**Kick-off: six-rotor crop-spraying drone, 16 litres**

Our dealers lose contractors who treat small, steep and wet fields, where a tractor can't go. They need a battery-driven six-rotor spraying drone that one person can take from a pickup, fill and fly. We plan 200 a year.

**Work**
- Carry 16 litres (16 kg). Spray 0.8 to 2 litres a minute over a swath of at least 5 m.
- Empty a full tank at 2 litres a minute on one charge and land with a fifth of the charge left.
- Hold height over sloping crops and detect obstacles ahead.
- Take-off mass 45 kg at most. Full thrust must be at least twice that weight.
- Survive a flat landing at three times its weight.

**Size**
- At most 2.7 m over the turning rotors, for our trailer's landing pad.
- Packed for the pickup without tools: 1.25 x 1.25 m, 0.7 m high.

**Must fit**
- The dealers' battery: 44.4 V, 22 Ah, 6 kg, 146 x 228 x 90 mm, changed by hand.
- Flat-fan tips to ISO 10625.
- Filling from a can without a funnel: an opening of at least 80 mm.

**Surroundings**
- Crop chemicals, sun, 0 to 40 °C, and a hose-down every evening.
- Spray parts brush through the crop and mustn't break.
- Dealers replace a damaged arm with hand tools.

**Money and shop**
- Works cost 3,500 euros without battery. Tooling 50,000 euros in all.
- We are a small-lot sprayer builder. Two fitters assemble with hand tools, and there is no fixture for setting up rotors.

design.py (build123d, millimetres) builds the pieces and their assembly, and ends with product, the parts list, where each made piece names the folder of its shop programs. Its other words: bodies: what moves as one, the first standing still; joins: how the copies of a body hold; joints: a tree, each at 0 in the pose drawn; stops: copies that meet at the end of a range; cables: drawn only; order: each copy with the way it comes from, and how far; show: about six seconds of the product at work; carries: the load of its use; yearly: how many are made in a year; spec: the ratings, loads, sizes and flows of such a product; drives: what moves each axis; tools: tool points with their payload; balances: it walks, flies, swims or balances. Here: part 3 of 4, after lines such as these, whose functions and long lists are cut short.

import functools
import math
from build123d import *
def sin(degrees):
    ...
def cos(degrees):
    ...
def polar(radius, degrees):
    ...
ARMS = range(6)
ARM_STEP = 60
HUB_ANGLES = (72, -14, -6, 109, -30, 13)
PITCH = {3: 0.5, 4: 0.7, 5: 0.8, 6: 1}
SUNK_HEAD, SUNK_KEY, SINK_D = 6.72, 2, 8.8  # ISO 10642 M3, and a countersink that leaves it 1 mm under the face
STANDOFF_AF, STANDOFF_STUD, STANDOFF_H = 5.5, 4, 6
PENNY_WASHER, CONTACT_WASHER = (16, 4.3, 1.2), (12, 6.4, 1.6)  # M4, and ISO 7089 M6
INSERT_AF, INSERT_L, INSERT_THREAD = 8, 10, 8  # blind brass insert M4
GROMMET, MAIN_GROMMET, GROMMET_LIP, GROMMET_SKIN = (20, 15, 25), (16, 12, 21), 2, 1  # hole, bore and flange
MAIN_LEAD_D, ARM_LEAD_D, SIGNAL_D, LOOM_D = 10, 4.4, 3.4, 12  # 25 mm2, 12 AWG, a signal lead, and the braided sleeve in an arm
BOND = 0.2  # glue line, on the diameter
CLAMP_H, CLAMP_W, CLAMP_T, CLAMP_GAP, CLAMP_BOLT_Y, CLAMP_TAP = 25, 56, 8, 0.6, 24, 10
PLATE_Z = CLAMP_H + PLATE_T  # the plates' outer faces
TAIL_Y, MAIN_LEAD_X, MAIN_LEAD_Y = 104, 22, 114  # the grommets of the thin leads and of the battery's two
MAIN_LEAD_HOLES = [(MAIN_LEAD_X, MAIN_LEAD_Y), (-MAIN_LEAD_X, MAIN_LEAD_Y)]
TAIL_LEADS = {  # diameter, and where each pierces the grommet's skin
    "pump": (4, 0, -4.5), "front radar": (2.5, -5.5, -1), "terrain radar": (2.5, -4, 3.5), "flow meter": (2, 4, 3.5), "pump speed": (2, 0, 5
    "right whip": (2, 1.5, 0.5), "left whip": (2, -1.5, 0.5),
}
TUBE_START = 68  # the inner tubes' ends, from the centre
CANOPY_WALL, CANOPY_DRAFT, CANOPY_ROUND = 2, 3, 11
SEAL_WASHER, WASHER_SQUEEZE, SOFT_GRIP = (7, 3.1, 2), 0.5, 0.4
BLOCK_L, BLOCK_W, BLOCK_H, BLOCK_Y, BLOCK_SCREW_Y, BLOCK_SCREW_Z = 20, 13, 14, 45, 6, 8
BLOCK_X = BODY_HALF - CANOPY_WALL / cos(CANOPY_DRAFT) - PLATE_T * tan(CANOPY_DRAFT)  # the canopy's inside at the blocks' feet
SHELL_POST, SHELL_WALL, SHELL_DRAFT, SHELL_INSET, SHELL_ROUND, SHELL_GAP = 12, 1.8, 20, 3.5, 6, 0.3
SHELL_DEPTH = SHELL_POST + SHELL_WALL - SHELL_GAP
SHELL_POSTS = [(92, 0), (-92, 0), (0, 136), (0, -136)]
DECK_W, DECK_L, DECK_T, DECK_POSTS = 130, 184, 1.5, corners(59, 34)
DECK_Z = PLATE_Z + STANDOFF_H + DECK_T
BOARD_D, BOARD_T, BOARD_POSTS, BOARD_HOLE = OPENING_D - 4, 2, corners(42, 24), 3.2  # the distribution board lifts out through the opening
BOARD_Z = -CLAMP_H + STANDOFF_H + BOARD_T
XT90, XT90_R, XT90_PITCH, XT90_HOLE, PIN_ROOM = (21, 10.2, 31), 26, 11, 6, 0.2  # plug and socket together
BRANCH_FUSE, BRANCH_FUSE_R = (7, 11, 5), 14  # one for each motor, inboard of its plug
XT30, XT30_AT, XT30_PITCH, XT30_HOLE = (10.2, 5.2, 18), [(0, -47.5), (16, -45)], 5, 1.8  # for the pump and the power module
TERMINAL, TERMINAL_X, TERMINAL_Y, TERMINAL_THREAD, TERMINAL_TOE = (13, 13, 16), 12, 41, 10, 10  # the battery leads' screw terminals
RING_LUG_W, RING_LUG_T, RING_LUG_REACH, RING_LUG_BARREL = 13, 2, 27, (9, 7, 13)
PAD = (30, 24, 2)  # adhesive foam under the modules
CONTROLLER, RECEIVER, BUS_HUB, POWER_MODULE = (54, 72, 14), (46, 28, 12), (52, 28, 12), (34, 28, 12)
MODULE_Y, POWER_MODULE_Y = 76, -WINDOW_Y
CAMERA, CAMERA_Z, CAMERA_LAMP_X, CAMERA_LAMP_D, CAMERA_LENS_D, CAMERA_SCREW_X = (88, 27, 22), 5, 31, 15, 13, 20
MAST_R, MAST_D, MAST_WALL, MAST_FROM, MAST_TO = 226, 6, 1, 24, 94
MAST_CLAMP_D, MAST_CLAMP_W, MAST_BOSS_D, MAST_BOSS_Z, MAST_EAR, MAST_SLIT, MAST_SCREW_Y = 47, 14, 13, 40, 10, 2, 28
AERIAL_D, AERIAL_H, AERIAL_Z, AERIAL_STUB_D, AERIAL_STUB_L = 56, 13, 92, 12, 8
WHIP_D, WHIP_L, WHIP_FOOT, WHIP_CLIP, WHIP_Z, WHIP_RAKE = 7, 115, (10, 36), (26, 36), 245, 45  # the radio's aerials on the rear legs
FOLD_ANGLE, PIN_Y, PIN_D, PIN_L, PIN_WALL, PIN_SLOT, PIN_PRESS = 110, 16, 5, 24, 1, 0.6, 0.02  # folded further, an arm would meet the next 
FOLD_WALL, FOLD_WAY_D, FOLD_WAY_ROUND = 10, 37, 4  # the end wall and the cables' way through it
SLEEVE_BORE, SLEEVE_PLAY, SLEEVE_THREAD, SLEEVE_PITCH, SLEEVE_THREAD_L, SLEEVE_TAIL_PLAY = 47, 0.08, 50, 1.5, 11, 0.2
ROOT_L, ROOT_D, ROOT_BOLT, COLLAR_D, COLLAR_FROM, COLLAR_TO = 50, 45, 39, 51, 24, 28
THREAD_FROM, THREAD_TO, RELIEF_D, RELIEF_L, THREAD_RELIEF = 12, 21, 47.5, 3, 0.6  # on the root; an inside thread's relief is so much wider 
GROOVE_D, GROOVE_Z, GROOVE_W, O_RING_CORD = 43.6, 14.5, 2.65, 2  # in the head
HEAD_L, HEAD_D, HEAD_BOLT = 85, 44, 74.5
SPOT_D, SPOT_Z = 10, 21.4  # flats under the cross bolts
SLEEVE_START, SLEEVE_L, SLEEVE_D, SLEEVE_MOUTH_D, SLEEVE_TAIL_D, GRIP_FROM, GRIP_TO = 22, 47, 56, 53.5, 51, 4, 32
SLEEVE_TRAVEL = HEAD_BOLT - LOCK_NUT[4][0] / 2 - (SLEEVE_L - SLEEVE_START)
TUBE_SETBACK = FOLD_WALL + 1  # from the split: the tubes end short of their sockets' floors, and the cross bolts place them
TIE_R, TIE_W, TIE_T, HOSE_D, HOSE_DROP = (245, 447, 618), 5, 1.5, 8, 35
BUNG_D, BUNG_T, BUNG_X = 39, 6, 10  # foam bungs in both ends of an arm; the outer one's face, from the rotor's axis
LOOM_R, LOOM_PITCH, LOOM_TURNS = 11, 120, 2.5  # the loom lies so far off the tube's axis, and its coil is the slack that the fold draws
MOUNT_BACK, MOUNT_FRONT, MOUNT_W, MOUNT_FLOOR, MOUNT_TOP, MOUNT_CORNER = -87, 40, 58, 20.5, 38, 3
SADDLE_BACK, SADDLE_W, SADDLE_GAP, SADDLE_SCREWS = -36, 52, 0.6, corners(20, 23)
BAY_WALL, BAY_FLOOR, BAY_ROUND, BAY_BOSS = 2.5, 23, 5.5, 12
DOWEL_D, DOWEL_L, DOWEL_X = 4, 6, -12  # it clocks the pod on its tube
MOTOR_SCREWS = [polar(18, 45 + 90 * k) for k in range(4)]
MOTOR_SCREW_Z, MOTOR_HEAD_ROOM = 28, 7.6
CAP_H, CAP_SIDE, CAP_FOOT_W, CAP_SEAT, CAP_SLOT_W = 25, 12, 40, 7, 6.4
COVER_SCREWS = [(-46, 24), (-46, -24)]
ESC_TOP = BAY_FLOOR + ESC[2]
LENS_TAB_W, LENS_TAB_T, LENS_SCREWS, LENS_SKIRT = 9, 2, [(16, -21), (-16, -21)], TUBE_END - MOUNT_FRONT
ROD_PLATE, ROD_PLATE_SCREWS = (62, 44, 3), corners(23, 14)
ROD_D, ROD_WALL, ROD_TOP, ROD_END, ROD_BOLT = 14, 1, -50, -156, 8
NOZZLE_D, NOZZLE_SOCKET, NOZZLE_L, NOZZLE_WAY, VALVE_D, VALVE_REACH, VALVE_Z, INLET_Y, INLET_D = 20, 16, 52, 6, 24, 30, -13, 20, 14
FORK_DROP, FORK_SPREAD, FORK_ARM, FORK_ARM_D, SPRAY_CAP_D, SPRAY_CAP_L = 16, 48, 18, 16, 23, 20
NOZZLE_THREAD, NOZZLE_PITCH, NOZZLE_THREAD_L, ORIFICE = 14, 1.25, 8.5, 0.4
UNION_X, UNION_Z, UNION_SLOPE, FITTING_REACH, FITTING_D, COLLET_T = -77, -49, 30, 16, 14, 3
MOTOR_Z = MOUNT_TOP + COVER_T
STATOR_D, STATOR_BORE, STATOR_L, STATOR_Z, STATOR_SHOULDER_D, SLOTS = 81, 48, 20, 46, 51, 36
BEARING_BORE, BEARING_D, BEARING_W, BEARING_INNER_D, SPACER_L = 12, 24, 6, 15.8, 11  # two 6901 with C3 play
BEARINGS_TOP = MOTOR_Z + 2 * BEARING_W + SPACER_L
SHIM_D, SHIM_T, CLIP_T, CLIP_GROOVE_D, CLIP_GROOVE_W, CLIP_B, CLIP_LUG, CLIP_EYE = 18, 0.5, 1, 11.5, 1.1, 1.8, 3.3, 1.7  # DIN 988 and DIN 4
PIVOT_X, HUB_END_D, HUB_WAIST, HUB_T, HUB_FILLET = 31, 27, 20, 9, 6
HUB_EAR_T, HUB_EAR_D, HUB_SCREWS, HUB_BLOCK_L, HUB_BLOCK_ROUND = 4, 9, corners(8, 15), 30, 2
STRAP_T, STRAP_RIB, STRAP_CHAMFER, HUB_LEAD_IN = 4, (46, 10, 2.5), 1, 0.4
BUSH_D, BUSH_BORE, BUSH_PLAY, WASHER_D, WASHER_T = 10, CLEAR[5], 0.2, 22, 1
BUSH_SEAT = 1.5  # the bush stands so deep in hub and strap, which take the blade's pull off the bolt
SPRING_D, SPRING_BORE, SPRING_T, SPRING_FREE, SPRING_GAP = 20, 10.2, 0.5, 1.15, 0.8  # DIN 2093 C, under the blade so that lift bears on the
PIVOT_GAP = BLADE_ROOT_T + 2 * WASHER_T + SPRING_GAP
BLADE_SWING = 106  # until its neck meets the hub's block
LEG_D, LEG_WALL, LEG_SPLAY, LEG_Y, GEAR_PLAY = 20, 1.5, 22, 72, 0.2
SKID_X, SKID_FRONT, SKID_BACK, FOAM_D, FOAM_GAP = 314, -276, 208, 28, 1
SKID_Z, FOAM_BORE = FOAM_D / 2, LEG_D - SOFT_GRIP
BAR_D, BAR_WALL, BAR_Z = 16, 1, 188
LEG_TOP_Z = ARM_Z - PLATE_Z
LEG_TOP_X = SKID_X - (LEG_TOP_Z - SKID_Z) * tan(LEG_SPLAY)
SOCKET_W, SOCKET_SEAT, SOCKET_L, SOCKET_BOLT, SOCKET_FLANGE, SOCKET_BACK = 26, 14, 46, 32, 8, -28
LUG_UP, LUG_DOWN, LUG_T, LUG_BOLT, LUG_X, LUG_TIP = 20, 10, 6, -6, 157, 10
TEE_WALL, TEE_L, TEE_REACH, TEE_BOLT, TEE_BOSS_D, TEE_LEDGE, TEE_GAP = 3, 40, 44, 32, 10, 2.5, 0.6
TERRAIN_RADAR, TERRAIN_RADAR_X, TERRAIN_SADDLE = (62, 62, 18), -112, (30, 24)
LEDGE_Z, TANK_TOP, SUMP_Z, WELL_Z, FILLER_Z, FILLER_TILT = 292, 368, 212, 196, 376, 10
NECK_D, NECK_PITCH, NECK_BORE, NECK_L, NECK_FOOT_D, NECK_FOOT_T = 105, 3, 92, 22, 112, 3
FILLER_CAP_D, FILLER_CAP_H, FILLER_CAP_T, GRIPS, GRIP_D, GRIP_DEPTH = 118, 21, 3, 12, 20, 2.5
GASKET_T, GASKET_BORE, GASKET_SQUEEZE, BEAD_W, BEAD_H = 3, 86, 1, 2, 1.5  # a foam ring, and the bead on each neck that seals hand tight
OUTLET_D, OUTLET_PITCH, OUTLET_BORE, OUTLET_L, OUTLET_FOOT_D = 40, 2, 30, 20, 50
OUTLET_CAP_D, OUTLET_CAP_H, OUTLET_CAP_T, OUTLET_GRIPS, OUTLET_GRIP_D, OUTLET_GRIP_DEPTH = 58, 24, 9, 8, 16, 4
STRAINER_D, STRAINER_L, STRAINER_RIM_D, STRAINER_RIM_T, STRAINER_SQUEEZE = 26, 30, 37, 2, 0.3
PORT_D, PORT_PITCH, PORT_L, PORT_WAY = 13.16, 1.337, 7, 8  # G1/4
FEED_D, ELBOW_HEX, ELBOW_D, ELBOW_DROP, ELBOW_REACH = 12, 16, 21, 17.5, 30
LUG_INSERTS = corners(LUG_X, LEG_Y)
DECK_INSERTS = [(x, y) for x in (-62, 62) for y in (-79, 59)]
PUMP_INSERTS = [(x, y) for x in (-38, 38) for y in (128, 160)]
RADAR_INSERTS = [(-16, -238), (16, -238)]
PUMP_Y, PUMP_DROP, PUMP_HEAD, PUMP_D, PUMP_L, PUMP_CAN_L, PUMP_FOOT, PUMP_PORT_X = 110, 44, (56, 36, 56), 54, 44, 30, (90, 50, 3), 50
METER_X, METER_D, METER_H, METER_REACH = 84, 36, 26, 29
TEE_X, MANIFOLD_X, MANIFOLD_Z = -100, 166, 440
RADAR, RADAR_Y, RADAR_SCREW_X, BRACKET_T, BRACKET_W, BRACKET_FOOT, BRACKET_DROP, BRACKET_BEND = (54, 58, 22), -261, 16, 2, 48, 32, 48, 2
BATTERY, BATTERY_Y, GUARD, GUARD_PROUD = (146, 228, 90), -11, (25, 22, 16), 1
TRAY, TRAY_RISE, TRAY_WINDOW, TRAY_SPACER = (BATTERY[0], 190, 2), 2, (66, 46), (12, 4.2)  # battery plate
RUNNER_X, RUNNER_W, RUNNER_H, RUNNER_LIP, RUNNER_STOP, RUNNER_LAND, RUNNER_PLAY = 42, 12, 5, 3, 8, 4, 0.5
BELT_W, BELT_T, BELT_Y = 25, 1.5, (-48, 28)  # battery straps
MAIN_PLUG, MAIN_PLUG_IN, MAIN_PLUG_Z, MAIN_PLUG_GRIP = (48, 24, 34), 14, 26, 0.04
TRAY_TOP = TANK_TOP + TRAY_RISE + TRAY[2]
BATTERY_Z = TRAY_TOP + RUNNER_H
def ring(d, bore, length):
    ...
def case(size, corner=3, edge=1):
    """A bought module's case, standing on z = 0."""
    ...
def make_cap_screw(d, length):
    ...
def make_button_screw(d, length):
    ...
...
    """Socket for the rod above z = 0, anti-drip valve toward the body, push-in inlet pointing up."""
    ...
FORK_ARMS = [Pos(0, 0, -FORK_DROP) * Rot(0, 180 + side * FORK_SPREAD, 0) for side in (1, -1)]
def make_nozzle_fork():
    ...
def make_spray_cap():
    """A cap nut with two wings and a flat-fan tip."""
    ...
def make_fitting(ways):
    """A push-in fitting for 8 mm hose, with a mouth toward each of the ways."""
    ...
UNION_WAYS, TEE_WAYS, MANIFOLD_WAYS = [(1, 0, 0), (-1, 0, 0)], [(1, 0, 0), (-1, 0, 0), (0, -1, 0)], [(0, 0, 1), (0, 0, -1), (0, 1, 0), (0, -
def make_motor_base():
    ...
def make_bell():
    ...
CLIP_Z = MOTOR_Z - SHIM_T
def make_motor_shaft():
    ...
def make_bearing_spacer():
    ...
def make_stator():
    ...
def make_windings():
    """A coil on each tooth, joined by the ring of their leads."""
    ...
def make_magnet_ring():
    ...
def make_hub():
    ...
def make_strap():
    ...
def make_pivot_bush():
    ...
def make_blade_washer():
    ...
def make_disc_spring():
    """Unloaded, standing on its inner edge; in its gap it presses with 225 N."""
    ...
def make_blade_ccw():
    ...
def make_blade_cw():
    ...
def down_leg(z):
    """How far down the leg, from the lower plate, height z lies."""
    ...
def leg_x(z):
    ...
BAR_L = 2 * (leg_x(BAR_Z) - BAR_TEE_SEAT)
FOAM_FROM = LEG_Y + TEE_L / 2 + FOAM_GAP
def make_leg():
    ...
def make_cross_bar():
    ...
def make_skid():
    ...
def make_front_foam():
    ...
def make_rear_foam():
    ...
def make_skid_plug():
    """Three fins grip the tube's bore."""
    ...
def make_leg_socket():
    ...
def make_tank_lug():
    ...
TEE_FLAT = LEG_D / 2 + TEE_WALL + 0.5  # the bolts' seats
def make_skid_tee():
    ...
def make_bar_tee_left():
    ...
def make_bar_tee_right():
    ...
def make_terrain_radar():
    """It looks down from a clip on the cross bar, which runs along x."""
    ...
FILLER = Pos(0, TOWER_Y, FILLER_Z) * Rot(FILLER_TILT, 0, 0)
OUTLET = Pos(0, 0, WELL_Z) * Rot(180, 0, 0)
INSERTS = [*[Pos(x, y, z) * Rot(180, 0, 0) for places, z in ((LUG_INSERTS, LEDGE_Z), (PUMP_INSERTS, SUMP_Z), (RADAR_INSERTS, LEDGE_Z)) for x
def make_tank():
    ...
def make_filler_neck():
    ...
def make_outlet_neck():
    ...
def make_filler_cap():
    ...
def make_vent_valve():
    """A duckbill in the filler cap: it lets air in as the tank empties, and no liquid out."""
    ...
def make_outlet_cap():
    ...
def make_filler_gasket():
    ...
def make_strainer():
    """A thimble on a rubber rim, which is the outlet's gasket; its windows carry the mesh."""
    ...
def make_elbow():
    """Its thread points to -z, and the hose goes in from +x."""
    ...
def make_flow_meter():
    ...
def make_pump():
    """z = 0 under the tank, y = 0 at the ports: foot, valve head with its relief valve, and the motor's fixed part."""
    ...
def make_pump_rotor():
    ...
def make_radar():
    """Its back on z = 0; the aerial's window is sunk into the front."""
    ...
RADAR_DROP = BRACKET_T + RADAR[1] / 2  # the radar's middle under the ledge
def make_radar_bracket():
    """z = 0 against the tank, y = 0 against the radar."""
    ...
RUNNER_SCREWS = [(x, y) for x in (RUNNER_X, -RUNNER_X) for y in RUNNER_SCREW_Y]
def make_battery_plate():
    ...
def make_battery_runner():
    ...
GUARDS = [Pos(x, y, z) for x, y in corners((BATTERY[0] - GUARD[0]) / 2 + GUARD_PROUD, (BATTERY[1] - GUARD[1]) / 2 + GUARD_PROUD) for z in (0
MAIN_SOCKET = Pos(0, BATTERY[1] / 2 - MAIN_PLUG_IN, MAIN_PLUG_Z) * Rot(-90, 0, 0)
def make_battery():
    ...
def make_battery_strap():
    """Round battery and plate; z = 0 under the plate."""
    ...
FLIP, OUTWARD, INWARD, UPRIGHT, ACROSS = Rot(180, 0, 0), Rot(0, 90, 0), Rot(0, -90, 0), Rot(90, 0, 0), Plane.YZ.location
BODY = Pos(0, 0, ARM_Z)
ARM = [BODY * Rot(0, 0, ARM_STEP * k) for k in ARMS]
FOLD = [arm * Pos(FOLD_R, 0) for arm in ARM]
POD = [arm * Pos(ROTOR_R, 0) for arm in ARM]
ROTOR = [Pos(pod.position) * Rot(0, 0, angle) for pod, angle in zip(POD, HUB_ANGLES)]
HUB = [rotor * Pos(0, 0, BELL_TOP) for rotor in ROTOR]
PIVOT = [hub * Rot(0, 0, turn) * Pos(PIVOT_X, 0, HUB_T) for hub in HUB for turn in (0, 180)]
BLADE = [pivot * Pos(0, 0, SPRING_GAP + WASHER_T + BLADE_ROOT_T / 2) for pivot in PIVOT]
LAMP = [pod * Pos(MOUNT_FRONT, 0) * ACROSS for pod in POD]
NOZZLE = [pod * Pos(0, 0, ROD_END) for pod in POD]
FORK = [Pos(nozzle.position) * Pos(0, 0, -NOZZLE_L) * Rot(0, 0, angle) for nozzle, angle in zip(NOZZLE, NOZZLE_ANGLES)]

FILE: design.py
UNION = [pod * Pos(UNION_X, 0, UNION_Z) * Rot(0, UNION_SLOPE, 0) for pod in POD]
FOLD_BOLTS = [fold * Pos(x, 0) * UPRIGHT for fold in FOLD for x in (-ROOT_BOLT, HEAD_BOLT)]
BEARINGS = [Pos(0, 0, z) for z in (MOTOR_Z, BEARINGS_TOP - BEARING_W)]
SHELL = BODY * Pos(0, 0, -PLATE_Z - SHELL_GAP) * Rot(0, 180, 0)
COVER_SEATS = [*[BODY * screw for screw in CANOPY_SCREWS + CAMERA_SCREWS], *[SHELL * Pos(x, y, SHELL_DEPTH) for x, y in SHELL_POSTS]]
ON_WASHER = Pos(0, 0, SEAL_WASHER[2] - WASHER_SQUEEZE)
CAMERA_BACK = BODY * CAMERA_SEAT * ON_WASHER
MAST = ARM[1] * Pos(MAST_R, 0)
RING_LUGS = [BODY * Pos(x, y, BOARD_Z + TERMINAL[2]) * Rot(0, 0, 90 + math.copysign(TERMINAL_TOE, x)) for x, y in TERMINALS]
MODULES = [BODY * Pos(0, y, z + PAD[2]) for y, z in ((0, DECK_Z), (-MODULE_Y, DECK_Z), (MODULE_Y, DECK_Z), (POWER_MODULE_Y, -CLAMP_H))]

CORNER = [Pos(0, y) * Rot(0, 0, turn) for y in (-LEG_Y, LEG_Y) for turn in (0, 180)]  # front right, front left, rear right, rear left
LEG = [corner * Pos(LEG_TOP_X, 0, LEG_TOP_Z) * Rot(0, 180 - LEG_SPLAY, 0) for corner in CORNER]  # z runs down the leg
BAR_TEE = [leg * Pos(0, 0, down_leg(BAR_Z)) * Plane.ZX.location for leg in LEG]
SKID_TEE = [leg * Plane((0, 0, down_leg(SKID_Z)), x_dir=(0, 1, 0), z_dir=(-1, 0, 0)).location for leg in LEG]
WHIP = [leg * Pos(0, 0, down_leg(WHIP_Z)) * Rot(0, 0, turn) for leg, turn in zip(LEG[2:], (0, 180))]
SKID = [Plane((side * SKID_X, 0, SKID_Z), x_dir=(side * cos(LEG_SPLAY), 0, sin(LEG_SPLAY)), z_dir=(0, 1, 0)).location for side in (1, -1)]
GEAR_BOLTS = [  # six on each leg: the bolt's middle, and half of what it grips
    bolt for leg, bar, foot in zip(LEG, BAR_TEE, SKID_TEE) for bolt in (
        (leg * Pos(0, 0, SOCKET_BOLT) * UPRIGHT, SOCKET_W / 2), (leg * Pos(0, 0, down_leg(LEDGE_Z) + LUG_BOLT) * UPRIGHT, SOCKET_W / 2),
        (bar, TEE_FLAT), (bar * Pos(polar(TEE_BOLT, 90 + LEG_SPLAY)), TEE_FLAT), (foot * Pos(0, TEE_BOLT), TEE_FLAT), (foot, TEE_FLAT))
]
FILLER_CAP = FILLER * Pos(0, 0, NECK_L + GASKET_T - GASKET_SQUEEZE)
OUTLET_CAP = OUTLET * Pos(0, 0, OUTLET_L + STRAINER_RIM_T - STRAINER_SQUEEZE)
ELBOW = Pos(0, 0, OUTLET_CAP.position.Z - OUTLET_CAP_T) * FLIP
METER = Pos(METER_X, 0, ELBOW.position.Z - ELBOW_DROP)
PUMP = Pos(0, PUMP_Y, SUMP_Z)
PUMP_ROTOR = PUMP * Pos(0, PUMP_HEAD[1] / 2 + PUMP_L + 1, -PUMP_DROP) * Rot(-90, 0, 0)
HOSE_TEE = Pos(TEE_X, PUMP_Y, SUMP_Z - PUMP_DROP)
MANIFOLD = [Pos(side * MANIFOLD_X, 0, MANIFOLD_Z) for side in (1, -1)]
BRACKET = Pos(0, RADAR_Y, LEDGE_Z)
FRONT_RADAR = BRACKET * Pos(0, 0, -RADAR_DROP) * UPRIGHT
PACK = Pos(0, BATTERY_Y, BATTERY_Z)


def each(places, piece):
    return [place * piece for place in places]


def spread(frames, points, z=0, turn=Location()):
    """The points, at height z, in each of the frames."""
    return [frame * Pos(x, y, z) * turn for frame in frames for x, y in points]


if __name__ == "__main__":
    assembly = Compound(children=[
        # body
        BODY * Pos(0, 0, -PLATE_Z) * make_lower_plate(),  # Lower plate-1
        BODY * Pos(0, 0, CLAMP_H) * make_upper_plate(),  # Upper plate-1
        *each([BODY * clamp * ACROSS * Rot(0, 0, 180) for clamp in CLAMPS], make_arm_seat()),  # Arm seat
        *each([BODY * clamp * ACROSS for clamp in CLAMPS], make_arm_clamp()),  # Arm clamp
        *each(spread([BODY], CLAMP_BOLTS, PLATE_Z), make_cap_screw(4, 35)),  # Clamp bolt
        *each(spread([BODY], CLAMP_BOLTS, -PLATE_Z, FLIP), make_button_screw(4, 10)),  # Seat screw
        *each(spread([BODY], ARM_SCREWS, -PLATE_Z, FLIP), make_button_screw(4, 12)),  # Arm screw
        BODY * Pos(0, TAIL_Y, -PLATE_Z) * make_grommet(*GROMMET, TAIL_LEADS.values()),  # Grommet-1
        BODY * Pos(0, TAIL_Y, GROMMET_LIP - CLAMP_H) * make_lead_tie(GROMMET[1]),  # Lead tie-1
        *each(spread([BODY], MAIN_LEAD_HOLES, -PLATE_Z), make_grommet(*MAIN_GROMMET, [(MAIN_LEAD_D, 0, 0)])),  # Main grommet
        *each(spread([BODY], MAIN_LEAD_HOLES, GROMMET_LIP - CLAMP_H), make_lead_tie(MAIN_LEAD_D)),  # Main lead tie
        *each([BODY * Rot(0, 0, way) * Pos(BLOCK_X, side * BLOCK_Y, -CLAMP_H) * UPRIGHT for way in (0, 180) for side in (1, -1)], make_canopy_block()),  # Canopy block
        *each(spread([BODY], BLOCK_HOLES, -PLATE_Z, FLIP), make_button_screw(3, 8)),  # Block screw
        BODY * make_canopy(),  # Canopy-1
        *each([seat * ON_WASHER for seat in COVER_SEATS[:4]], make_button_screw(3, 8)),  # Canopy screw
        SHELL * make_lower_shell(),  # Lower shell-1
        *each(spread([BODY], SHELL_POSTS, -PLATE_Z, FLIP), make_standoff(SHELL_POST)),  # Shell post
        *each([seat * ON_WASHER for seat in COVER_SEATS[-4:]], make_button_screw(3, 8)),  # Shell screw
        *each(spread(COVER_SEATS, [(0, 0)], -WASHER_SQUEEZE), ring(*SEAL_WASHER)),  # Sealing washer
        *each([arm * Pos(wall + 0.3, 0) * OUTWARD for arm, wall in zip(ARM, ARM_WALLS)], make_arm_seal()),  # Arm seal
        # electrics
        *each(spread([BODY], BOARD_POSTS, -CLAMP_H) + spread([BODY], DECK_POSTS, PLATE_Z), make_standoff(STANDOFF_H)),  # Standoff
        BODY * Pos(0, 0, BOARD_Z - BOARD_T) * make_distribution_board(),  # Distribution board-1
        *each(spread([BODY], BOARD_POSTS, BOARD_Z) + spread([BODY], DECK_POSTS, DECK_Z), make_button_screw(3, 6)),  # Standoff screw

        *each([BODY * Pos(0, 0, BOARD_Z) * fuse for fuse in BRANCH_FUSES], case(BRANCH_FUSE, 0.5, 0.3)),  # Branch fuse
        *each([BODY * Pos(0, 0, BOARD_Z) * plug for plug in MOTOR_PLUGS], make_plug(XT90, XT90_PITCH, XT90_HOLE)),  # Motor plug
        *each([BODY * Pos(0, 0, BOARD_Z) * plug for plug in AUXILIARY_PLUGS], make_plug(XT30, XT30_PITCH, XT30_HOLE)),  # Auxiliary plug
        *each(spread([BODY], TERMINALS, BOARD_Z), make_terminal()),  # Terminal
        *each(RING_LUGS, make_ring_lug()),  # Ring lug
        *each(spread(RING_LUGS, [(0, 0)], RING_LUG_T), ring(*CONTACT_WASHER)),  # Terminal washer
        *each(spread(RING_LUGS, [(0, 0)], RING_LUG_T + CONTACT_WASHER[2]), make_button_screw(6, 12)),  # Terminal screw
        BODY * Pos(0, 0, DECK_Z - DECK_T) * make_deck(),  # Deck-1
        *each([module * Pos(0, 0, -PAD[2]) for module in MODULES], case(PAD, 1, 0.1)),  # Foam pad
        MODULES[0] * case(CONTROLLER),  # Flight controller-1
        MODULES[1] * case(RECEIVER),  # Receiver-1
        MODULES[2] * case(BUS_HUB),  # Bus hub-1
        MODULES[3] * case(POWER_MODULE),  # Power module-1
        BODY * CAMERA_SEAT * Pos(0, 0, -WASHER_SQUEEZE) * ring(CAMERA_RING_D, CAMERA_LEAD_D, SEAL_WASHER[2]),  # Camera ring-1
        CAMERA_BACK * make_camera(),  # Camera-1
        *each(spread([CAMERA_BACK], [(CAMERA_LAMP_X, 0), (-CAMERA_LAMP_X, 0)], CAMERA[2] - 2), make_window(CAMERA_LAMP_D)),  # Headlamp
        CAMERA_BACK * Pos(0, 0, CAMERA[2] + 2) * make_window(CAMERA_LENS_D),  # Camera glass-1
        *each([BODY * screw * Pos(0, 0, -CANOPY_WALL) * FLIP for screw in CAMERA_SCREWS], make_button_screw(3, 8)),  # Camera screw
        MAST * make_mast_clamp(),  # Mast clamp-1
        MAST * Pos(0, MAST_SCREW_Y, MAST_EAR / 2) * make_button_screw(3, 16),  # Mast screw-1
        MAST * Pos(0, MAST_SCREW_Y, -MAST_EAR / 2) * FLIP * Rot(0, 0, 30) * make_lock_nut(3),  # Mast nut-1
        MAST * Pos(0, 0, MAST_FROM) * make_mast(),  # Mast-1
        MAST * Pos(0, 0, AERIAL_Z) * make_aerial(),  # Aerial-1
        *each(WHIP, make_whip_aerial()),  # Whip aerial
        # arms
        *each(spread(ARM, [(TUBE_START, 0)], 0, OUTWARD), make_inner_tube()),  # Inner tube
        *each([fold * OUTWARD for fold in FOLD], make_fold_root()),  # Fold root
        *each([fold * INWARD for fold in FOLD], make_fold_head()),  # Fold head
        *each(spread(FOLD, [(0, PIN_Y)], PIN_L / 2, Rot(0, 0, 90)), make_spring_pin()),  # Fold pin
        *each(spread(FOLD, [(GROOVE_Z, 0)], 0, OUTWARD), make_o_ring()),  # O-ring
        *each(spread(FOLD, [(-SLEEVE_START, 0)], 0, OUTWARD), make_lock_sleeve()),  # Lock sleeve
        *each(spread(FOLD, [(TUBE_SETBACK, 0)], 0, OUTWARD), make_outer_tube()),  # Outer tube
        *each([bolt * Pos(0, 0, SPOT_Z) for bolt in FOLD_BOLTS], make_cap_screw(4, 50)),  # Fold bolt
        *each([bolt * Pos(0, 0, -SPOT_Z) * FLIP for bolt in FOLD_BOLTS], make_lock_nut(4)),  # Fold nut
        *each(spread(ARM, [(r, 0) for r in TIE_R], 0, OUTWARD), make_hose_tie()),  # Hose tie
        *each([place for arm, pod in zip(ARM, POD) for place in (arm * Pos(TUBE_START, 0) * OUTWARD, pod * Pos(BUNG_X, 0) * INWARD)], make_tube_bung()),  # Tube bung
        # pods
        *each(POD, make_motor_mount()),  # Motor mount
        *each(POD, make_clamp_cap()),  # Clamp cap
        *each(spread(POD, SADDLE_SCREWS, -CAP_SEAT, FLIP), make_cap_screw(3, 16)),  # Saddle screw
        *each(spread(POD, [(DOWEL_X, 0)], BAY_FLOOR - DOWEL_L), make_dowel()),  # Pod dowel
        *each(POD, make_speed_controller()),  # Speed controller
        *each(spread(POD, [(0, 0)], ESC_TOP), make_plug_seal()),  # Plug seal
        *each(spread(POD, [(0, 0)], MOUNT_TOP), make_pod_cover()),  # Pod cover
        *each(spread(POD, COVER_SCREWS, MOTOR_Z), make_button_screw(3, 8)),  # Cover screw
        *each(spread(LAMP, [(0, 0)], LENS_SKIRT), make_lamp_board()),  # Lamp board
        *each(LAMP, make_lens()),  # Lens
        *each(spread(LAMP, LENS_SCREWS, LENS_TAB_T), make_button_screw(3, 8)),  # Lens screw
        # motors
        *each(POD, make_motor_base()),  # Motor base
        *each(spread(POD, MOTOR_SCREWS, MOTOR_SCREW_Z, FLIP), make_cap_screw(4, 20)),  # Motor screw
        *each(spread(POD, [(0, 0)], STATOR_Z), make_stator()),  # Stator
        *each(spread(POD, [(0, 0)], STATOR_Z), make_windings()),  # Windings
        *each(POD, make_phase_plug()),  # Phase plug
        *each([pod * bearing for pod in POD for bearing in BEARINGS], make_bearing_outer()),  # Bearing outer
        *each([pod * bearing for pod in POD for bearing in BEARINGS], ring(BEARING_INNER_D, BEARING_BORE, BEARING_W)),  # Bearing inner
        *each(spread(POD, [(0, 0)], MOTOR_Z + BEARING_W), make_bearing_spacer()),  # Bearing spacer
        *each(ROTOR, make_bell()),  # Bell
        *each(ROTOR, make_magnet_ring()),  # Magnet ring
        *each(ROTOR, make_motor_shaft()),  # Motor shaft
        *each(spread(ROTOR, [(0, 0)], BEARINGS_TOP), make_wave_washer()),  # Wave washer
        *each(spread(ROTOR, [(0, 0)], CLIP_Z), ring(SHIM_D, BEARING_BORE + BOND, SHIM_T)),  # Shim
        *each(spread(ROTOR, [(0, 0)], CLIP_Z - CLIP_T), make_circlip()),  # Circlip
        # propellers
        *each(HUB, make_hub()),  # Hub
        *each(spread(HUB, HUB_SCREWS, HUB_EAR_T), make_cap_screw(3, 10)),  # Hub screw
        *each(spread(PIVOT, [(0, 0)], -BUSH_SEAT), make_pivot_bush()),  # Pivot bush
        *each([pivot * Pos(0, 0, z) for pivot in PIVOT for z in (SPRING_GAP, PIVOT_GAP - WASHER_T)], make_blade_washer()),  # Blade washer
        *each(PIVOT, make_disc_spring()),  # Disc spring
        *each([BLADE[2 * k + n] for k in ARMS[0::2] for n in (0, 1)], make_blade_ccw()),  # Blade CCW
        *each([BLADE[2 * k + n] for k in ARMS[1::2] for n in (0, 1)], make_blade_cw()),  # Blade CW
        *each(spread(HUB, [(0, 0)], HUB_T + PIVOT_GAP), make_strap()),  # Strap
        *each(spread(PIVOT, [(0, 0)], PIVOT_GAP + STRAP_T), make_button_screw(5, 22)),  # Pivot bolt
        # nozzle rods
        *each(spread(POD, [(0, 0)], -CAP_H), make_rod_root()),  # Rod root
        *each(spread(POD, [(0, 0)], -CAP_H - ROD_PLATE[2]), make_rod_plate()),  # Rod plate
        *each(spread(POD, ROD_PLATE_SCREWS, -CAP_H - ROD_PLATE[2], FLIP), make_button_screw(3, 8)),  # Rod screw
        *each(NOZZLE, make_drop_rod()),  # Drop rod
        *each(NOZZLE, make_nozzle_body()),  # Nozzle body
        *each(FORK, make_nozzle_fork()),  # Nozzle fork
        *each([fork * arm * Pos(0, 0, FORK_ARM) for fork in FORK for arm in FORK_ARMS], make_spray_cap()),  # Spray cap
        *each(spread(NOZZLE, [(NOZZLE_D / 2, 0)], ROD_BOLT, OUTWARD), make_button_screw(3, 25)),  # Nozzle bolt
        *each(spread(NOZZLE, [(-NOZZLE_D / 2, 0)], ROD_BOLT, INWARD), make_lock_nut(3)),  # Nozzle nut
        *each(UNION, make_fitting(UNION_WAYS)),  # Union
        # landing gear
        *each(spread(CORNER, [(LEG_TOP_X, 0)], LEG_TOP_Z, UPRIGHT), make_leg_socket()),  # Leg socket
        *each(spread([BODY], SOCKET_HOLES, -CLAMP_H), make_button_screw(4, 8)),  # Socket screw
        *each(spread(LEG, [(0, 0)], SOCKET_SEAT), make_leg()),  # Leg
        *each(spread(CORNER, [(leg_x(LEDGE_Z), 0)], LEDGE_Z, UPRIGHT), make_tank_lug()),  # Tank lug
        *each(BAR_TEE, make_bar_tee_left()),  # Bar tee left
        *each([tee * Rot(0, 180, 0) for tee in BAR_TEE], make_bar_tee_right()),  # Bar tee right
        *each([Pos(-BAR_L / 2, y, BAR_Z) * OUTWARD for y in (-LEG_Y, LEG_Y)], make_cross_bar()),  # Cross bar
        *each([tee * Rot(0, turn, 0) for tee in SKID_TEE for turn in (0, 180)], make_skid_tee()),  # Skid tee
        *each(spread(SKID, [(0, 0)], SKID_FRONT), make_skid()),  # Skid
        *each(spread(SKID, [(0, 0)], SKID_FRONT), make_front_foam()),  # Front foam
        *each(spread(SKID, [(0, 0)], FOAM_FROM), make_rear_foam()),  # Rear foam
        *each(spread(SKID, [(0, 0)], SKID_FRONT, FLIP) + spread(SKID, [(0, 0)], SKID_BACK), make_skid_plug()),  # Skid plug
        *each([bolt * Pos(0, 0, half) for bolt, half in GEAR_BOLTS], make_button_screw(4, 35)),  # Gear bolt
        *each([bolt * Pos(0, 0, -half) * FLIP for bolt, half in GEAR_BOLTS], make_lock_nut(4)),  # Gear nut
        Pos(TERRAIN_RADAR_X, -LEG_Y, BAR_Z) * make_terrain_radar(),  # Terrain radar-1
        # tank and plumbing
        Location() * make_tank(),  # Tank-1
        *each(INSERTS, make_insert()),  # Insert
        *each(spread([Location()], LUG_INSERTS, LEDGE_Z - LUG_T, FLIP) + spread([Location()], DECK_INSERTS, TRAY_TOP), ring(*PENNY_WASHER)),  # Tank washer
        *each(spread([Location()], LUG_INSERTS, LEDGE_Z - LUG_T - PENNY_WASHER[2], FLIP), make_cap_screw(4, 14)),  # Lug screw
        FILLER * make_filler_neck(),  # Filler neck-1
        FILLER_CAP * make_filler_cap(),  # Filler cap-1
        FILLER_CAP * Pos(0, 0, -GASKET_T) * make_filler_gasket(),  # Filler gasket-1
        FILLER_CAP * make_vent_valve(),  # Vent valve-1
        OUTLET * make_outlet_neck(),  # Outlet neck-1
        OUTLET * Pos(0, 0, OUTLET_L) * make_strainer(),  # Strainer-1
        OUTLET_CAP * make_outlet_cap(),  # Outlet cap-1
        ELBOW * make_elbow(),  # Elbow-1
        METER * make_flow_meter(),  # Flow meter-1
        PUMP * make_pump(),  # Pump-1
        PUMP_ROTOR * make_pump_rotor(),  # Pump rotor-1
        *each(spread([Location()], PUMP_INSERTS, SUMP_Z - PUMP_FOOT[2], FLIP), make_cap_screw(4, 10)),  # Pump screw
        HOSE_TEE * make_fitting(TEE_WAYS),  # Hose tee-1
        *each(MANIFOLD, make_fitting(MANIFOLD_WAYS)),  # Manifold
        BRACKET * make_radar_bracket(),  # Radar bracket-1
        *each(spread([Location()], RADAR_INSERTS, LEDGE_Z - BRACKET_T, FLIP), make_button_screw(4, 8)),  # Bracket screw
        FRONT_RADAR * make_radar(),  # Front radar-1
        *each(spread([FRONT_RADAR], [(RADAR_SCREW_X, 0), (-RADAR_SCREW_X, 0)], -BRACKET_T, FLIP), make_button_screw(3, 8)),  # Radar screw
        # battery
        *each(spread([Location()], DECK_INSERTS, TANK_TOP), ring(*TRAY_SPACER, TRAY_RISE)),  # Plate spacer
        Pos(0, 0, TANK_TOP + TRAY_RISE) * make_battery_plate(),  # Battery plate-1
        *each(spread([Location()], DECK_INSERTS, TRAY_TOP + PENNY_WASHER[2]), make_button_screw(4, 12)),  # Plate screw
        *each([Pos(x, 0, TRAY_TOP) * ACROSS for x in (RUNNER_X, -RUNNER_X)], make_battery_runner()),  # Battery runner
        *each(spread([Location()], RUNNER_SCREWS, BATTERY_Z - (SINK_D - SUNK_HEAD) / 2), make_sunk_screw(6)),  # Runner screw
        PACK * make_battery(),  # Battery-1
        *each([PACK * guard for guard in GUARDS], case(GUARD)),  # Corner guard
        *each([Pos(0, y, TANK_TOP + TRAY_RISE) for y in BELT_Y], make_battery_strap()),  # Battery strap
        PACK * MAIN_SOCKET * case(MAIN_PLUG),  # Main plug-1
    ])


# ================================================================ pieces
def made(name, material, finish, **more):
    return {name: {"folder": name.lower().replace(" ", "_"), "material": material, "finish": finish, **more}}


def bought(name, what, finish=None, material=None, grams=None, **more):
    given = {"bought": what, "finish": finish, "material": material, "grams": grams, **more}
    return {name: {key: value for key, value in given.items() if value}}


def at(place, x=0, y=0, z=0):
    return list((place * Pos(x, y, z)).position)


def way(place, x=0, y=0, z=0):
    return list(((place * Pos(x, y, z)).position - place.position).normalized())


def thread(male, d, pitch, z0, z1, x=0):
    return {"male": male, "d": d, "pitch": pitch, "from": [x, 0, z0], "to": [x, 0, z1]}


def nozzle_thread(male, place, z=0):
    return {"male": male, "d": NOZZLE_THREAD, "pitch": NOZZLE_PITCH, "from": at(place, z=z), "to": at(place, z=z + NOZZLE_THREAD_L + (not male))}


def standoff(name, length):
    threads = [thread(True, 3, PITCH[3], 0, -STANDOFF_STUD), thread(False, 3, PITCH[3], length, 1)]
    return bought(name, f"brass hexagon pillar M3, male and female, {length} high", "nickel", "brass", 0.3 + 0.17 * length, threads=threads)


ALLOY, HARD_ALLOY, BLACK, SILVER, NYLON, POM = "aluminium 6061-T6", "aluminium 7075-T6", "#1b1b1f satin", "aluminium", "PA6-GF30", "acetal (POM)"
BLACK_PLASTIC, RUBBER, STAINLESS = "black plastic", "black rubber", "stainless steel"
FASTENERS = {
    "ISO4762 M3x10": ["Hub screw"], "ISO4762 M3x16": ["Saddle screw"], "ISO4762 M4x10": ["Pump screw"], "ISO4762 M4x14": ["Lug screw"], "ISO4762 M4x20": ["Motor screw"],
    "ISO4762 M4x35": ["Clamp bolt"], "ISO7380 M4x10": ["Seat screw"], "ISO7380 M3x6": ["Standoff screw"], "ISO7380 M3x16": ["Mast screw"], "ISO7380 M3x25": ["Nozzle bolt"],
    "ISO7380 M3x8": ["Block screw", "Canopy screw", "Shell screw", "Camera screw", "Cover screw", "Lens screw", "Rod screw", "Radar screw"],
    "ISO7380 M4x8": ["Socket screw", "Bracket screw"], "ISO7380 M4x12": ["Arm screw", "Plate screw"], "ISO7380 M4x35": ["Gear bolt"], "ISO4762 M4x50": ["Fold bolt"],
    "ISO7380 M5x22": ["Pivot bolt"], "ISO7380 M6x12": ["Terminal screw"], "ISO7089 M6": ["Terminal washer"], "ISO10642 M3x6": ["Runner screw"],
    "ISO10511 M3": ["Mast nut", "Nozzle nut"], "ISO10511 M4": ["Fold nut", "Gear nut"], "ISO2338 4x6": ["Pod dowel"],
}
MOTOR = "frameless brushless outrunner motor 8120, 100 KV, 48 V, 36 slots, 42 poles"
PUMP_UNIT = "brushless motor 48 V 60 W with its controller and diaphragm pump head, 5 L/min free flow, built-in bypass relief valve 6 bar"
CAMERA_UNIT = "flight camera with two LED lamps, 12 V 5 W"
PACK_UNIT = "lithium polymer battery 12S 44.4 V 22 Ah 25C in a hard case, with protection board and thermistor"

pieces = {
    **made("Lower plate", HARD_ALLOY, BLACK), **made("Upper plate", HARD_ALLOY, BLACK), **made("Deck", ALLOY, BLACK),
    **made("Arm seat", ALLOY, BLACK), **made("Arm clamp", ALLOY, BLACK), **made("Canopy block", ALLOY, SILVER),
    **made("Canopy", "ASA", "#f7b10c plastic"), **made("Lower shell", "ASA", BLACK_PLASTIC), **made("Arm seal", "rubber EPDM", RUBBER),
    **made("Distribution board", "FR4", BLACK_PLASTIC), **made("Lamp board", "FR4", "#1d7a3e plastic"),
    **made("Mast clamp", "PA12", BLACK_PLASTIC), **made("Mast", ALLOY, BLACK), **made("Inner tube", ALLOY, BLACK),
    **made("Fold root", HARD_ALLOY, BLACK, threads=[thread(True, SLEEVE_THREAD, SLEEVE_PITCH, -THREAD_FROM, -THREAD_TO)]), **made("Fold head", HARD_ALLOY, BLACK),
    **made("Lock sleeve", HARD_ALLOY, BLACK, threads=[thread(False, SLEEVE_THREAD, SLEEVE_PITCH, 0, SLEEVE_THREAD_L)]),
    **made("Tube bung", "foam", RUBBER), **made("Plug seal", "foam", RUBBER), **made("Filler gasket", "foam", RUBBER),  # closed-cell EPDM
    **made("Motor mount", ALLOY, SILVER), **made("Clamp cap", ALLOY, SILVER), **made("Pod cover", ALLOY, SILVER), **made("Rod plate", ALLOY, SILVER),
    **made("Lens", "PC", "#7fe0ae plastic"),  # clear, tinted green
    **made("Rod root", "rubber EPDM", RUBBER), **made("Drop rod", ALLOY, BLACK),
    **made("Motor base", ALLOY, SILVER), **made("Bell", ALLOY, SILVER), **made("Bearing spacer", ALLOY, SILVER), **made("Motor shaft", "stainless steel 420", STAINLESS),
    **made("Hub", ALLOY, SILVER), **made("Strap", ALLOY, SILVER), **made("Pivot bush", "stainless steel 303", STAINLESS), **made("Blade washer", POM, BLACK_PLASTIC),
    **made("Leg", ALLOY, BLACK), **made("Cross bar", ALLOY, BLACK), **made("Skid", ALLOY, BLACK), **made("Leg socket", ALLOY, BLACK), **made("Tank lug", ALLOY, BLACK),
    **made("Bar tee left", NYLON, BLACK_PLASTIC), **made("Bar tee right", NYLON, BLACK_PLASTIC), **made("Skid tee", NYLON, BLACK_PLASTIC),
    **made("Front foam", "foam", "#303034 rubber"), **made("Rear foam", "foam", "#303034 rubber"),
    **made("Tank", "HDPE", "white plastic"),
    **made("Filler neck", "HDPE", "white plastic", threads=[thread(True, NECK_D, NECK_PITCH, NECK_L - BEAD_H, NECK_FOOT_T + 1.5 * NECK_PITCH)]),
    **made("Outlet neck", "HDPE", "white plastic", threads=[thread(True, OUTLET_D, OUTLET_PITCH, OUTLET_L - BEAD_H, NECK_FOOT_T + 1.5 * OUTLET_PITCH)]),
    **made("Filler cap", "PP", BLACK_PLASTIC, threads=[thread(False, NECK_D, NECK_PITCH, FILLER_CAP_T - FILLER_CAP_H, -1.5 * NECK_PITCH)]),
    **made("Outlet cap", POM, BLACK_PLASTIC, threads=[thread(False, OUTLET_D, OUTLET_PITCH, OUTLET_CAP_T - OUTLET_CAP_H, -1.5 * OUTLET_PITCH), thread(False, PORT_D, PORT_PITCH, OUTLET_CAP_T, 0)]),
    **made("Radar bracket", "aluminium 5052-H32", BLACK), **made("Battery plate", ALLOY, BLACK), **made("Battery runner", POM, "white plastic"),
    **{name: {"bought": size, "finish": STAINLESS} for size, names in FASTENERS.items() for name in names},
    **{name: entry for hand in ("CCW", "CW") for name, entry in bought(f"Blade {hand}", f"folding propeller blade 30.7 x 9 inch, {hand}, carbon fibre laminate, 7 mm root with 10 mm eye, to 5500 rpm",
                                                                       "#3b3b46 plastic", "carbon fibre", 75).items()},
    **bought("Fold pin", "slotted spring pin ISO 8752 5 x 24, heavy duty, 17.54 kN", "blackened spring steel", "spring steel", 2.2),
    **bought("Insert", "blind hexagon mould-in insert M4, 8 across flats, 10 long, for rotational moulding", "brass", "brass", 3.8, threads=[thread(False, 4, PITCH[4], 0, -INSERT_THREAD)]),
    **bought("Tank washer", "large or penny washer M4, 16 x 1.2, stainless", STAINLESS, STAINLESS, 1.8),
    **bought("Wave washer", "wave spring washer 12 x 18 x 0.2, for 12 mm shaft, 25 N", "blackened spring steel", "spring steel", 0.2, flexible=True),
    **bought("O-ring", "ORING 43.6x2"), **bought("Bearing outer", "BEARING 6901"), **bought("Bearing inner", "BEARING 6901"),
    **standoff("Standoff", STANDOFF_H), **standoff("Shell post", SHELL_POST),
    **bought("Grommet", "rubber grommet, blind, for a 20 mm hole, 20 x 15, 3 mm panel", RUBBER, "rubber", 2.4, flexible=True),
    **bought("Main grommet", "rubber grommet, blind, for a 16 mm hole, 16 x 12, 3 mm panel", RUBBER, "rubber", 1.5, flexible=True),
    **{name: entry for piece in ("Lead tie", "Main lead tie") for name, entry in bought(piece, "cable tie 3.6 x 140, nylon, 180 N", BLACK_PLASTIC, "pa66", 0.4, flexible=True).items()},
    **bought("Circlip", "shaft circlip DIN 471 12 x 1, groove 11.5 x 1.1", "blackened spring steel", "spring steel", 0.5, flexible=True),
    **bought("Disc spring", "disc spring DIN 2093 C, 20 x 10.2 x 0.5, 254 N, stainless", STAINLESS, "stainless spring steel", 0.9, flexible=True),
    **bought("Shim", "shim ring DIN 988 12 x 18 x 0.5", "steel", "steel", 0.6),
    **bought("Sealing washer", "EPDM sealing washer for M3, 7 x 2", RUBBER, "rubber EPDM", 0.05), **bought("Camera ring", "EPDM sealing washer for M10, 16 x 2", RUBBER, "rubber EPDM", 0.2),
    **bought("Plate spacer", "nylon spacer ring 4.2 x 12 x 2", BLACK_PLASTIC, "pa6", 0.2),
    **bought("Skid plug", "finned rubber end plug for 20 x 1.5 tube", RUBBER, "rubber EPDM", 3),
    **bought("Outer tube", "carbon fibre tube 40 x 37, twill, cut to length, drilled and slotted", "#222226 plastic", "carbon fibre", 137),
    **bought("Hose tie", "nylon hose clip, for a 40 mm tube and 8 mm hose", BLACK_PLASTIC, "pa66", 1.6, flexible=True),
    **bought("Stator", MOTOR, "steel", "laminated silicon steel", 235), **bought("Windings", MOTOR, "copper", "copper", 110),
    **bought("Magnet ring", MOTOR, "black paint", "steel ring with neodymium magnets", 150),
    **bought("Speed controller", "potted brushless speed controller 80 A, 12S, sensorless, with three 4 mm phase sockets and 12 V lamp output", BLACK_PLASTIC, "aluminium, potted", 65),
    **bought("Phase plug", "three-pole motor plug, 4 mm gold contacts, 90 A", "#f0b818 plastic", "pa66", 6),
    **bought("Nozzle body", "nozzle body with anti-drip diaphragm valve that opens at 0.5 bar, 8 mm push-in inlet, 10 bar", BLACK_PLASTIC, "pom", 26, threads=[nozzle_thread(True, FLIP, NOZZLE_L)]),
    **bought("Nozzle fork", "twin nozzle adapter, 10 bar", BLACK_PLASTIC, "pom", 12, threads=[nozzle_thread(False, FLIP), *[nozzle_thread(True, arm, FORK_ARM) for arm in FORK_ARMS]]),
    **bought("Spray cap", "nozzle cap with flat-fan tip 110-005 to ISO 10625, 0.2 L/min at 3 bar, and gasket, 10 bar", "#0c9a62 plastic", "pom", 5, threads=[nozzle_thread(False, Location())]),
    **{name: entry for piece, kind, grams in (("Union", "union", 7), ("Hose tee", "tee", 10), ("Manifold", "cross", 13))
       for name, entry in bought(piece, f"push-in {kind} for 8 mm hose, 10 bar", "#1c2050 plastic", "pbt", grams).items()},
    **bought("Elbow", "push-in elbow G1/4, 12 mm tube, swivelling, with sealing ring, 10 bar", BLACK_PLASTIC, "pbt", 27, threads=[thread(True, PORT_D, PORT_PITCH, 0, -PORT_L)]),
    **bought("Strainer", "tank outlet strainer, 100 mesh, on an EPDM rim", "#c8c8c0 rubber", "rubber EPDM", 6),
    **bought("Vent valve", "duckbill valve for a 6 mm hole, 3 mm wall", RUBBER, "rubber EPDM", 0.3),
    **bought("Flow meter", "Hall pulse flow meter 0.2 to 6 L/min, 5 V, 12 mm push-in", BLACK_PLASTIC, "pom", 40),
    **bought("Pump", PUMP_UNIT, BLACK_PLASTIC, "pa6-gf30", 290), **bought("Pump rotor", PUMP_UNIT, "black paint", "aluminium", 70),

    **bought("Branch fuse", "surface-mount fuse 100 A, 75 V DC", "white plastic", "ceramic", 1.3),
    **bought("Motor plug", "XT90 plug and board socket, 90 A", "#f0b818 plastic", "pa66", 14), **bought("Auxiliary plug", "XT30 plug and board socket, 30 A", "#f0b818 plastic", "pa66", 2),
    **bought("Main plug", "keyed anti-spark battery plug, two 12 mm contacts, 250 A, 500 A for 10 s", "#c0281e plastic", "pa66", 75),
    **bought("Terminal", "press-fit power terminal M6, 25 pins, 250 A", "nickel", "brass", 20, threads=[thread(False, 6, PITCH[6], TERMINAL[2], TERMINAL[2] - TERMINAL_THREAD)]),
    **bought("Ring lug", "tubular cable lug 25 mm2, M6, tinned copper", "nickel", "copper", 6.6),
    **bought("Foam pad", "double-sided adhesive foam pad 30 x 24 x 2", "grey rubber", "foam", 0.3),
    **bought("Flight controller", "flight controller for spraying drones, 5 V 2 W, with gyroscopes, accelerometers and barometer", "dark grey paint", "aluminium", 87),
    **bought("Receiver", "radio receiver and video link 2.4 GHz, 12 V 3 W", BLACK_PLASTIC, "abs", 25),
    **bought("Whip aerial", "whip aerial 2.4 GHz with coaxial lead and a clip for 20 mm tube", BLACK_PLASTIC, "abs", 15),
    **bought("Bus hub", "CAN bus hub, 12 V", BLACK_PLASTIC, "abs", 30),
    **bought("Power module", "power module 44.4 V to 12 V 3 A and 5 V 3 A, fused, with voltage sensing", BLACK_PLASTIC, "aluminium", 30),
    **bought("Aerial", "satellite aerial with compass, 5 V 0.5 W", "white plastic", "abs", 38),
    **bought("Camera", CAMERA_UNIT, BLACK_PLASTIC, "abs", 55, threads=[thread(False, 3, PITCH[3], 0, 8, x) for x in (CAMERA_SCREW_X, -CAMERA_SCREW_X)]),
    **bought("Headlamp", CAMERA_UNIT, "#e8e8dc plastic", "pc", 1), **bought("Camera glass", CAMERA_UNIT, "#10141c plastic", "glass", 1),
    **bought("Front radar", "obstacle radar 24 GHz, 12 V 2 W", "#45454f plastic", "abs", 80, threads=[thread(False, 3, PITCH[3], 0, 8, x) for x in (RADAR_SCREW_X, -RADAR_SCREW_X)]),
    **bought("Terrain radar", "terrain radar 24 GHz, 12 V 2 W, with a clip for 16 mm tube", "#55585c plastic", "abs", 85),
    **bought("Battery", PACK_UNIT, "#dfe2f2 plastic", "lithium polymer cells in a plastic case", 5900), **bought("Corner guard", PACK_UNIT, "#77787f plastic", "tpu", 9),
    **bought("Battery strap", "hook-and-loop battery strap 25 mm", "black fabric", "fabric", 14, flexible=True),
}


# ================================================================ bodies, joins and joints
def of(piece, k, count=1):
    """The copies of a piece on arm or leg k, which has so many of them."""
    return [f"{piece}-{k * count + n + 1}" for n in range(count)]


def one(piece, k, count=1, n=0):
    return of(piece, k, count)[n]


def every(piece, count, first=0):
    return [f"{piece}-{n + 1}" for n in range(first, first + count)]


def blade(k, n):
    return one("Blade CW" if k % 2 else "Blade CCW", k // 2, 2, n)


ON_OUTER_ARM = {
    "Fold head": 1, "O-ring": 1, "Outer tube": 1, "Motor mount": 1, "Clamp cap": 1, "Saddle screw": 4, "Speed controller": 1, "Pod cover": 1, "Cover screw": 2, "Lamp board": 1,
    "Lens": 1, "Lens screw": 2, "Motor base": 1, "Motor screw": 4, "Stator": 1, "Windings": 1, "Bearing outer": 2, "Bearing spacer": 1, "Rod root": 1, "Rod plate": 1, "Rod screw": 4,
    "Drop rod": 1, "Nozzle body": 1, "Nozzle fork": 1, "Spray cap": 2, "Nozzle bolt": 1, "Nozzle nut": 1, "Union": 1, "Pod dowel": 1, "Plug seal": 1, "Phase plug": 1,
}
ON_ROTOR = {
    "Bell": 1, "Magnet ring": 1, "Motor shaft": 1, "Wave washer": 1, "Bearing inner": 2, "Shim": 1, "Circlip": 1, "Hub": 1, "Hub screw": 4, "Pivot bush": 2, "Blade washer": 4, "Disc spring": 2,
    "Strap": 1, "Pivot bolt": 2,
}
SPIN, SLEEVE_TURNS = [1, -1] * 3, math.ceil((SLEEVE_START - THREAD_FROM) / SLEEVE_PITCH)


def unlocked(k, travel=SLEEVE_TRAVEL):
    return {f"lock {k + 1}.slide": travel}


def stowed(k, turned_by=0):
    """Propeller k across its arm, with both blades laid back along it."""
    return {f"rotor {k + 1}": turned_by + (ARM_STEP * k + 270 - HUB_ANGLES[k]) % 360 - 180, f"blade {k + 1}a": 84, f"blade {k + 1}b": -84}


bodies = {"frame": ["Lower plate-1"], "filler cap": ["Filler cap-1", "Filler gasket-1", "Vent valve-1"], "pump rotor": ["Pump rotor-1"]}
# Screws in tapped metal have threadlocker, for which there is no join
joins = [
    ["Filler neck-1", "Tank-1", "weld"], ["Outlet neck-1", "Tank-1", "weld"],  # spin-welded
    ["Filler gasket-1", "Filler cap-1", "press"], ["Vent valve-1", "Filler cap-1", "snap"],
    ["Main plug-1", "Battery-1", "press"],  # its sprung contacts hold it, and a hand pulls it
    ["Terrain radar-1", "Cross bar-1", "clamp"],  # the clip springs shut; it is drawn at the bar's size
    ["Mast clamp-1", "Inner tube-2", "clamp"], ["Mast-1", "Mast clamp-1", "glue"], ["Aerial-1", "Mast-1", "glue"],
    *[[whip, leg, "clamp"] for whip, leg in zip(every("Whip aerial", 2), every("Leg", 2, 2))],
    *[[insert, "Tank-1", "press"] for insert in every("Insert", len(INSERTS))],  # a shrink fit: the tank is moulded round them, and cools onto them
    *[[terminal, "Distribution board-1", "press"] for terminal in every("Terminal", 2)],
    *[[grommet, "Lower plate-1", "snap"] for grommet in ["Grommet-1", *every("Main grommet", 2)]],
    *[[fuse, "Distribution board-1", "solder"] for fuse in every("Branch fuse", 6)],
    *[[plug, "Distribution board-1", "solder"] for plug in every("Motor plug", 6) + every("Auxiliary plug", 2)],  # only the socket is soldered; its plug is drawn as one with it
    *[[pad, other, "glue"] for pad, *pair in zip(every("Foam pad", 4), ("Flight controller-1", "Receiver-1", "Bus hub-1", "Power module-1"), ["Deck-1"] * 3 + ["Lower plate-1"]) for other in pair],
    *[[one(piece, k), one("Skid", k), "press"] for piece in ("Front foam", "Rear foam") for k in (0, 1)],
    *[[one("Skid plug", k), one("Skid", k % 2), "press"] for k in range(4)],
    *[[guard, "Battery-1", "glue"] for guard in every("Corner guard", 8)],  # they come fitted to the pack, held by its case
    *[[strap, held, "tie"] for strap in every("Battery strap", 2) for held in ("Battery-1", "Battery plate-1")],  # hook and loop, drawn as a closed band
]
joints = [
    {"name": "pump", "type": "hinge", "on": "frame", "moves": "pump rotor", "at": at(PUMP_ROTOR), "axis": [0, 1, 0]},
    {"name": "filler cap", "type": "screw", "on": "frame", "moves": "filler cap", "at": at(FILLER), "axis": way(FILLER, z=1), "pitch": NECK_PITCH, "range": [0, 360 * (NECK_L - NECK_FOOT_T) / NECK_PITCH], "comes_out": True},
]
stops = []
for k in ARMS:
    n, after = k + 1, (k + 1) % len(ARMS)
    bodies[f"arm {n}"] = [copy for piece, count in ON_OUTER_ARM.items() for copy in of(piece, k, count)] + [one("Fold bolt", k, 2, 1), one("Fold nut", k, 2, 1), one("Tube bung", k, 2, 1), *of("Hose tie", k, 3)[1:]]
    bodies[f"sleeve {n}"] = of("Lock sleeve", k)
    bodies[f"rotor {n}"] = [copy for piece, count in ON_ROTOR.items() for copy in of(piece, k, count)]
    joins += [[one(a, k), one(b, k), how] for a, b, how in (
        ("Inner tube", "Fold root", "glue"), ("Outer tube", "Fold head", "glue"), ("Fold pin", "Fold root", "press"), ("Arm seal", "Inner tube", "press"),
        ("Motor mount", "Outer tube", "clamp"), ("Clamp cap", "Outer tube", "clamp"), ("Speed controller", "Motor mount", "glue"),
        ("Pod cover", "Motor mount", "glue"), ("Lens", "Outer tube", "glue"),  # both are bedded in silicone sealant
        ("Pod dowel", "Motor mount", "press"), ("Plug seal", "Phase plug", "press"), ("Phase plug", "Motor base", "glue"), ("Stator", "Motor base", "glue"),
        ("Magnet ring", "Bell", "press"), ("Motor shaft", "Bell", "press"),  # both with retaining compound
        ("Circlip", "Motor shaft", "snap"), ("Drop rod", "Rod root", "glue"))]
    joins += [[bung, one(host, k), "press"] for bung, host in zip(of("Tube bung", k, 2), ("Inner tube", "Outer tube"))]
    joins += [[tie, one(host, k), "clamp"] for tie, host in zip(of("Hose tie", k, 3), ("Inner tube", "Outer tube", "Outer tube"))]  # each wraps round and ratchets shut; it is drawn closed and slid on
    joins += [[bearing, one("Motor base", k), "press"] for bearing in of("Bearing outer", k, 2)]
    joints += [
        # the arms fold like a pinwheel, each behind the next; the sleeve holds one open, and the spring pin, tight in the tongue, holds it folded with about 3 N m
        {"name": f"fold {n}", "type": "hinge", "on": "frame", "moves": f"arm {n}", "at": at(FOLD[k], y=PIN_Y), "axis": [0, 0, 1], "range": [0, FOLD_ANGLE],
         "holds_by": [one("Fold pin", k), one("Fold head", k)],
         "after": {**unlocked(k), **unlocked(after), **stowed(k), **stowed(after), **stowed((k + 2) % len(ARMS)), f"fold {after + 1}": 70}},
        # seven turns screw the sleeve off the root's thread; then it slides along the head to the cross bolt
        {"name": f"lock {n}", "type": "turn-slide", "on": f"arm {n}", "moves": f"sleeve {n}", "at": at(FOLD[k]), "axis": way(FOLD[k], x=1), "range": [0, SLEEVE_TRAVEL]},
        {"name": f"rotor {n}", "type": "hinge", "on": f"arm {n}", "moves": f"rotor {n}", "at": at(HUB[k]), "axis": [0, 0, 1]},
    ]
    stops += [{"joint": f"fold {n}", "at": end, "between": [one("Fold head", k), one("Fold root", k)]} for end in (0, FOLD_ANGLE)]
    stops += [{"joint": f"lock {n}.slide", "at": end, "between": [one("Lock sleeve", k), stop]} for end, stop in ((0, one("Fold head", k)), (SLEEVE_TRAVEL, one("Fold bolt", k, 2, 1)))]
    for side, letter in enumerate("ab"):
        name = f"blade {n}{letter}"
        bodies[name] = [blade(k, side)]
        joints.append({"name": name, "type": "hinge", "on": f"rotor {n}", "moves": name, "at": at(BLADE[2 * k + side]), "axis": [0, 0, 1], "range": [-BLADE_SWING, BLADE_SWING],
                       "holds_by": [one("Blade washer", k, 4, 2 * side), blade(k, side)]})  # the disc spring presses them together


# ================================================================ cables and hoses
def lead(d, finish, *stretches):
    """Each stretch is a body, a place on it, and points (x, y, z, and the direction there)."""
    return {"d": d, "finish": finish, "through": [[body, at(place, *p[:3]), way(place, *p[3:])] for body, place, *points in stretches for p in points]}


def through_arm(k, y=0, z=0):
    """From bung to bung: over the cross bolts, away from the knuckle at the fold, and coiled in the outer tube."""
    steps, swing = round(4 * LOOM_TURNS), 2 * math.pi * LOOM_R / LOOM_PITCH
    coil = [(HEAD_L + 20 + LOOM_PITCH * n / 4, y + LOOM_R * sin(90 * n), (z + LOOM_R) * cos(90 * n), 1, swing * cos(90 * n), -swing * sin(90 * n)) for n in range(1, steps)]
    top, aside = (y, z + LOOM_R, 1, 0, 0), (y - LOOM_R / 2, z + 0.7 * LOOM_R, 1, 0, 0)
    return [("frame", ARM[k], (TUBE_START + 4 * BUNG_T, *top)), ("frame", FOLD[k], (-ROOT_L - 20, *top), (-FOLD_WALL, *aside)), (f"arm {k + 1}", FOLD[k], (FOLD_WALL, *aside), (HEAD_L, *top), *coil),
            (f"arm {k + 1}", POD[k], (BUNG_X - 4 * BUNG_T, y, -z - LOOM_R, 1, 0, 0))]
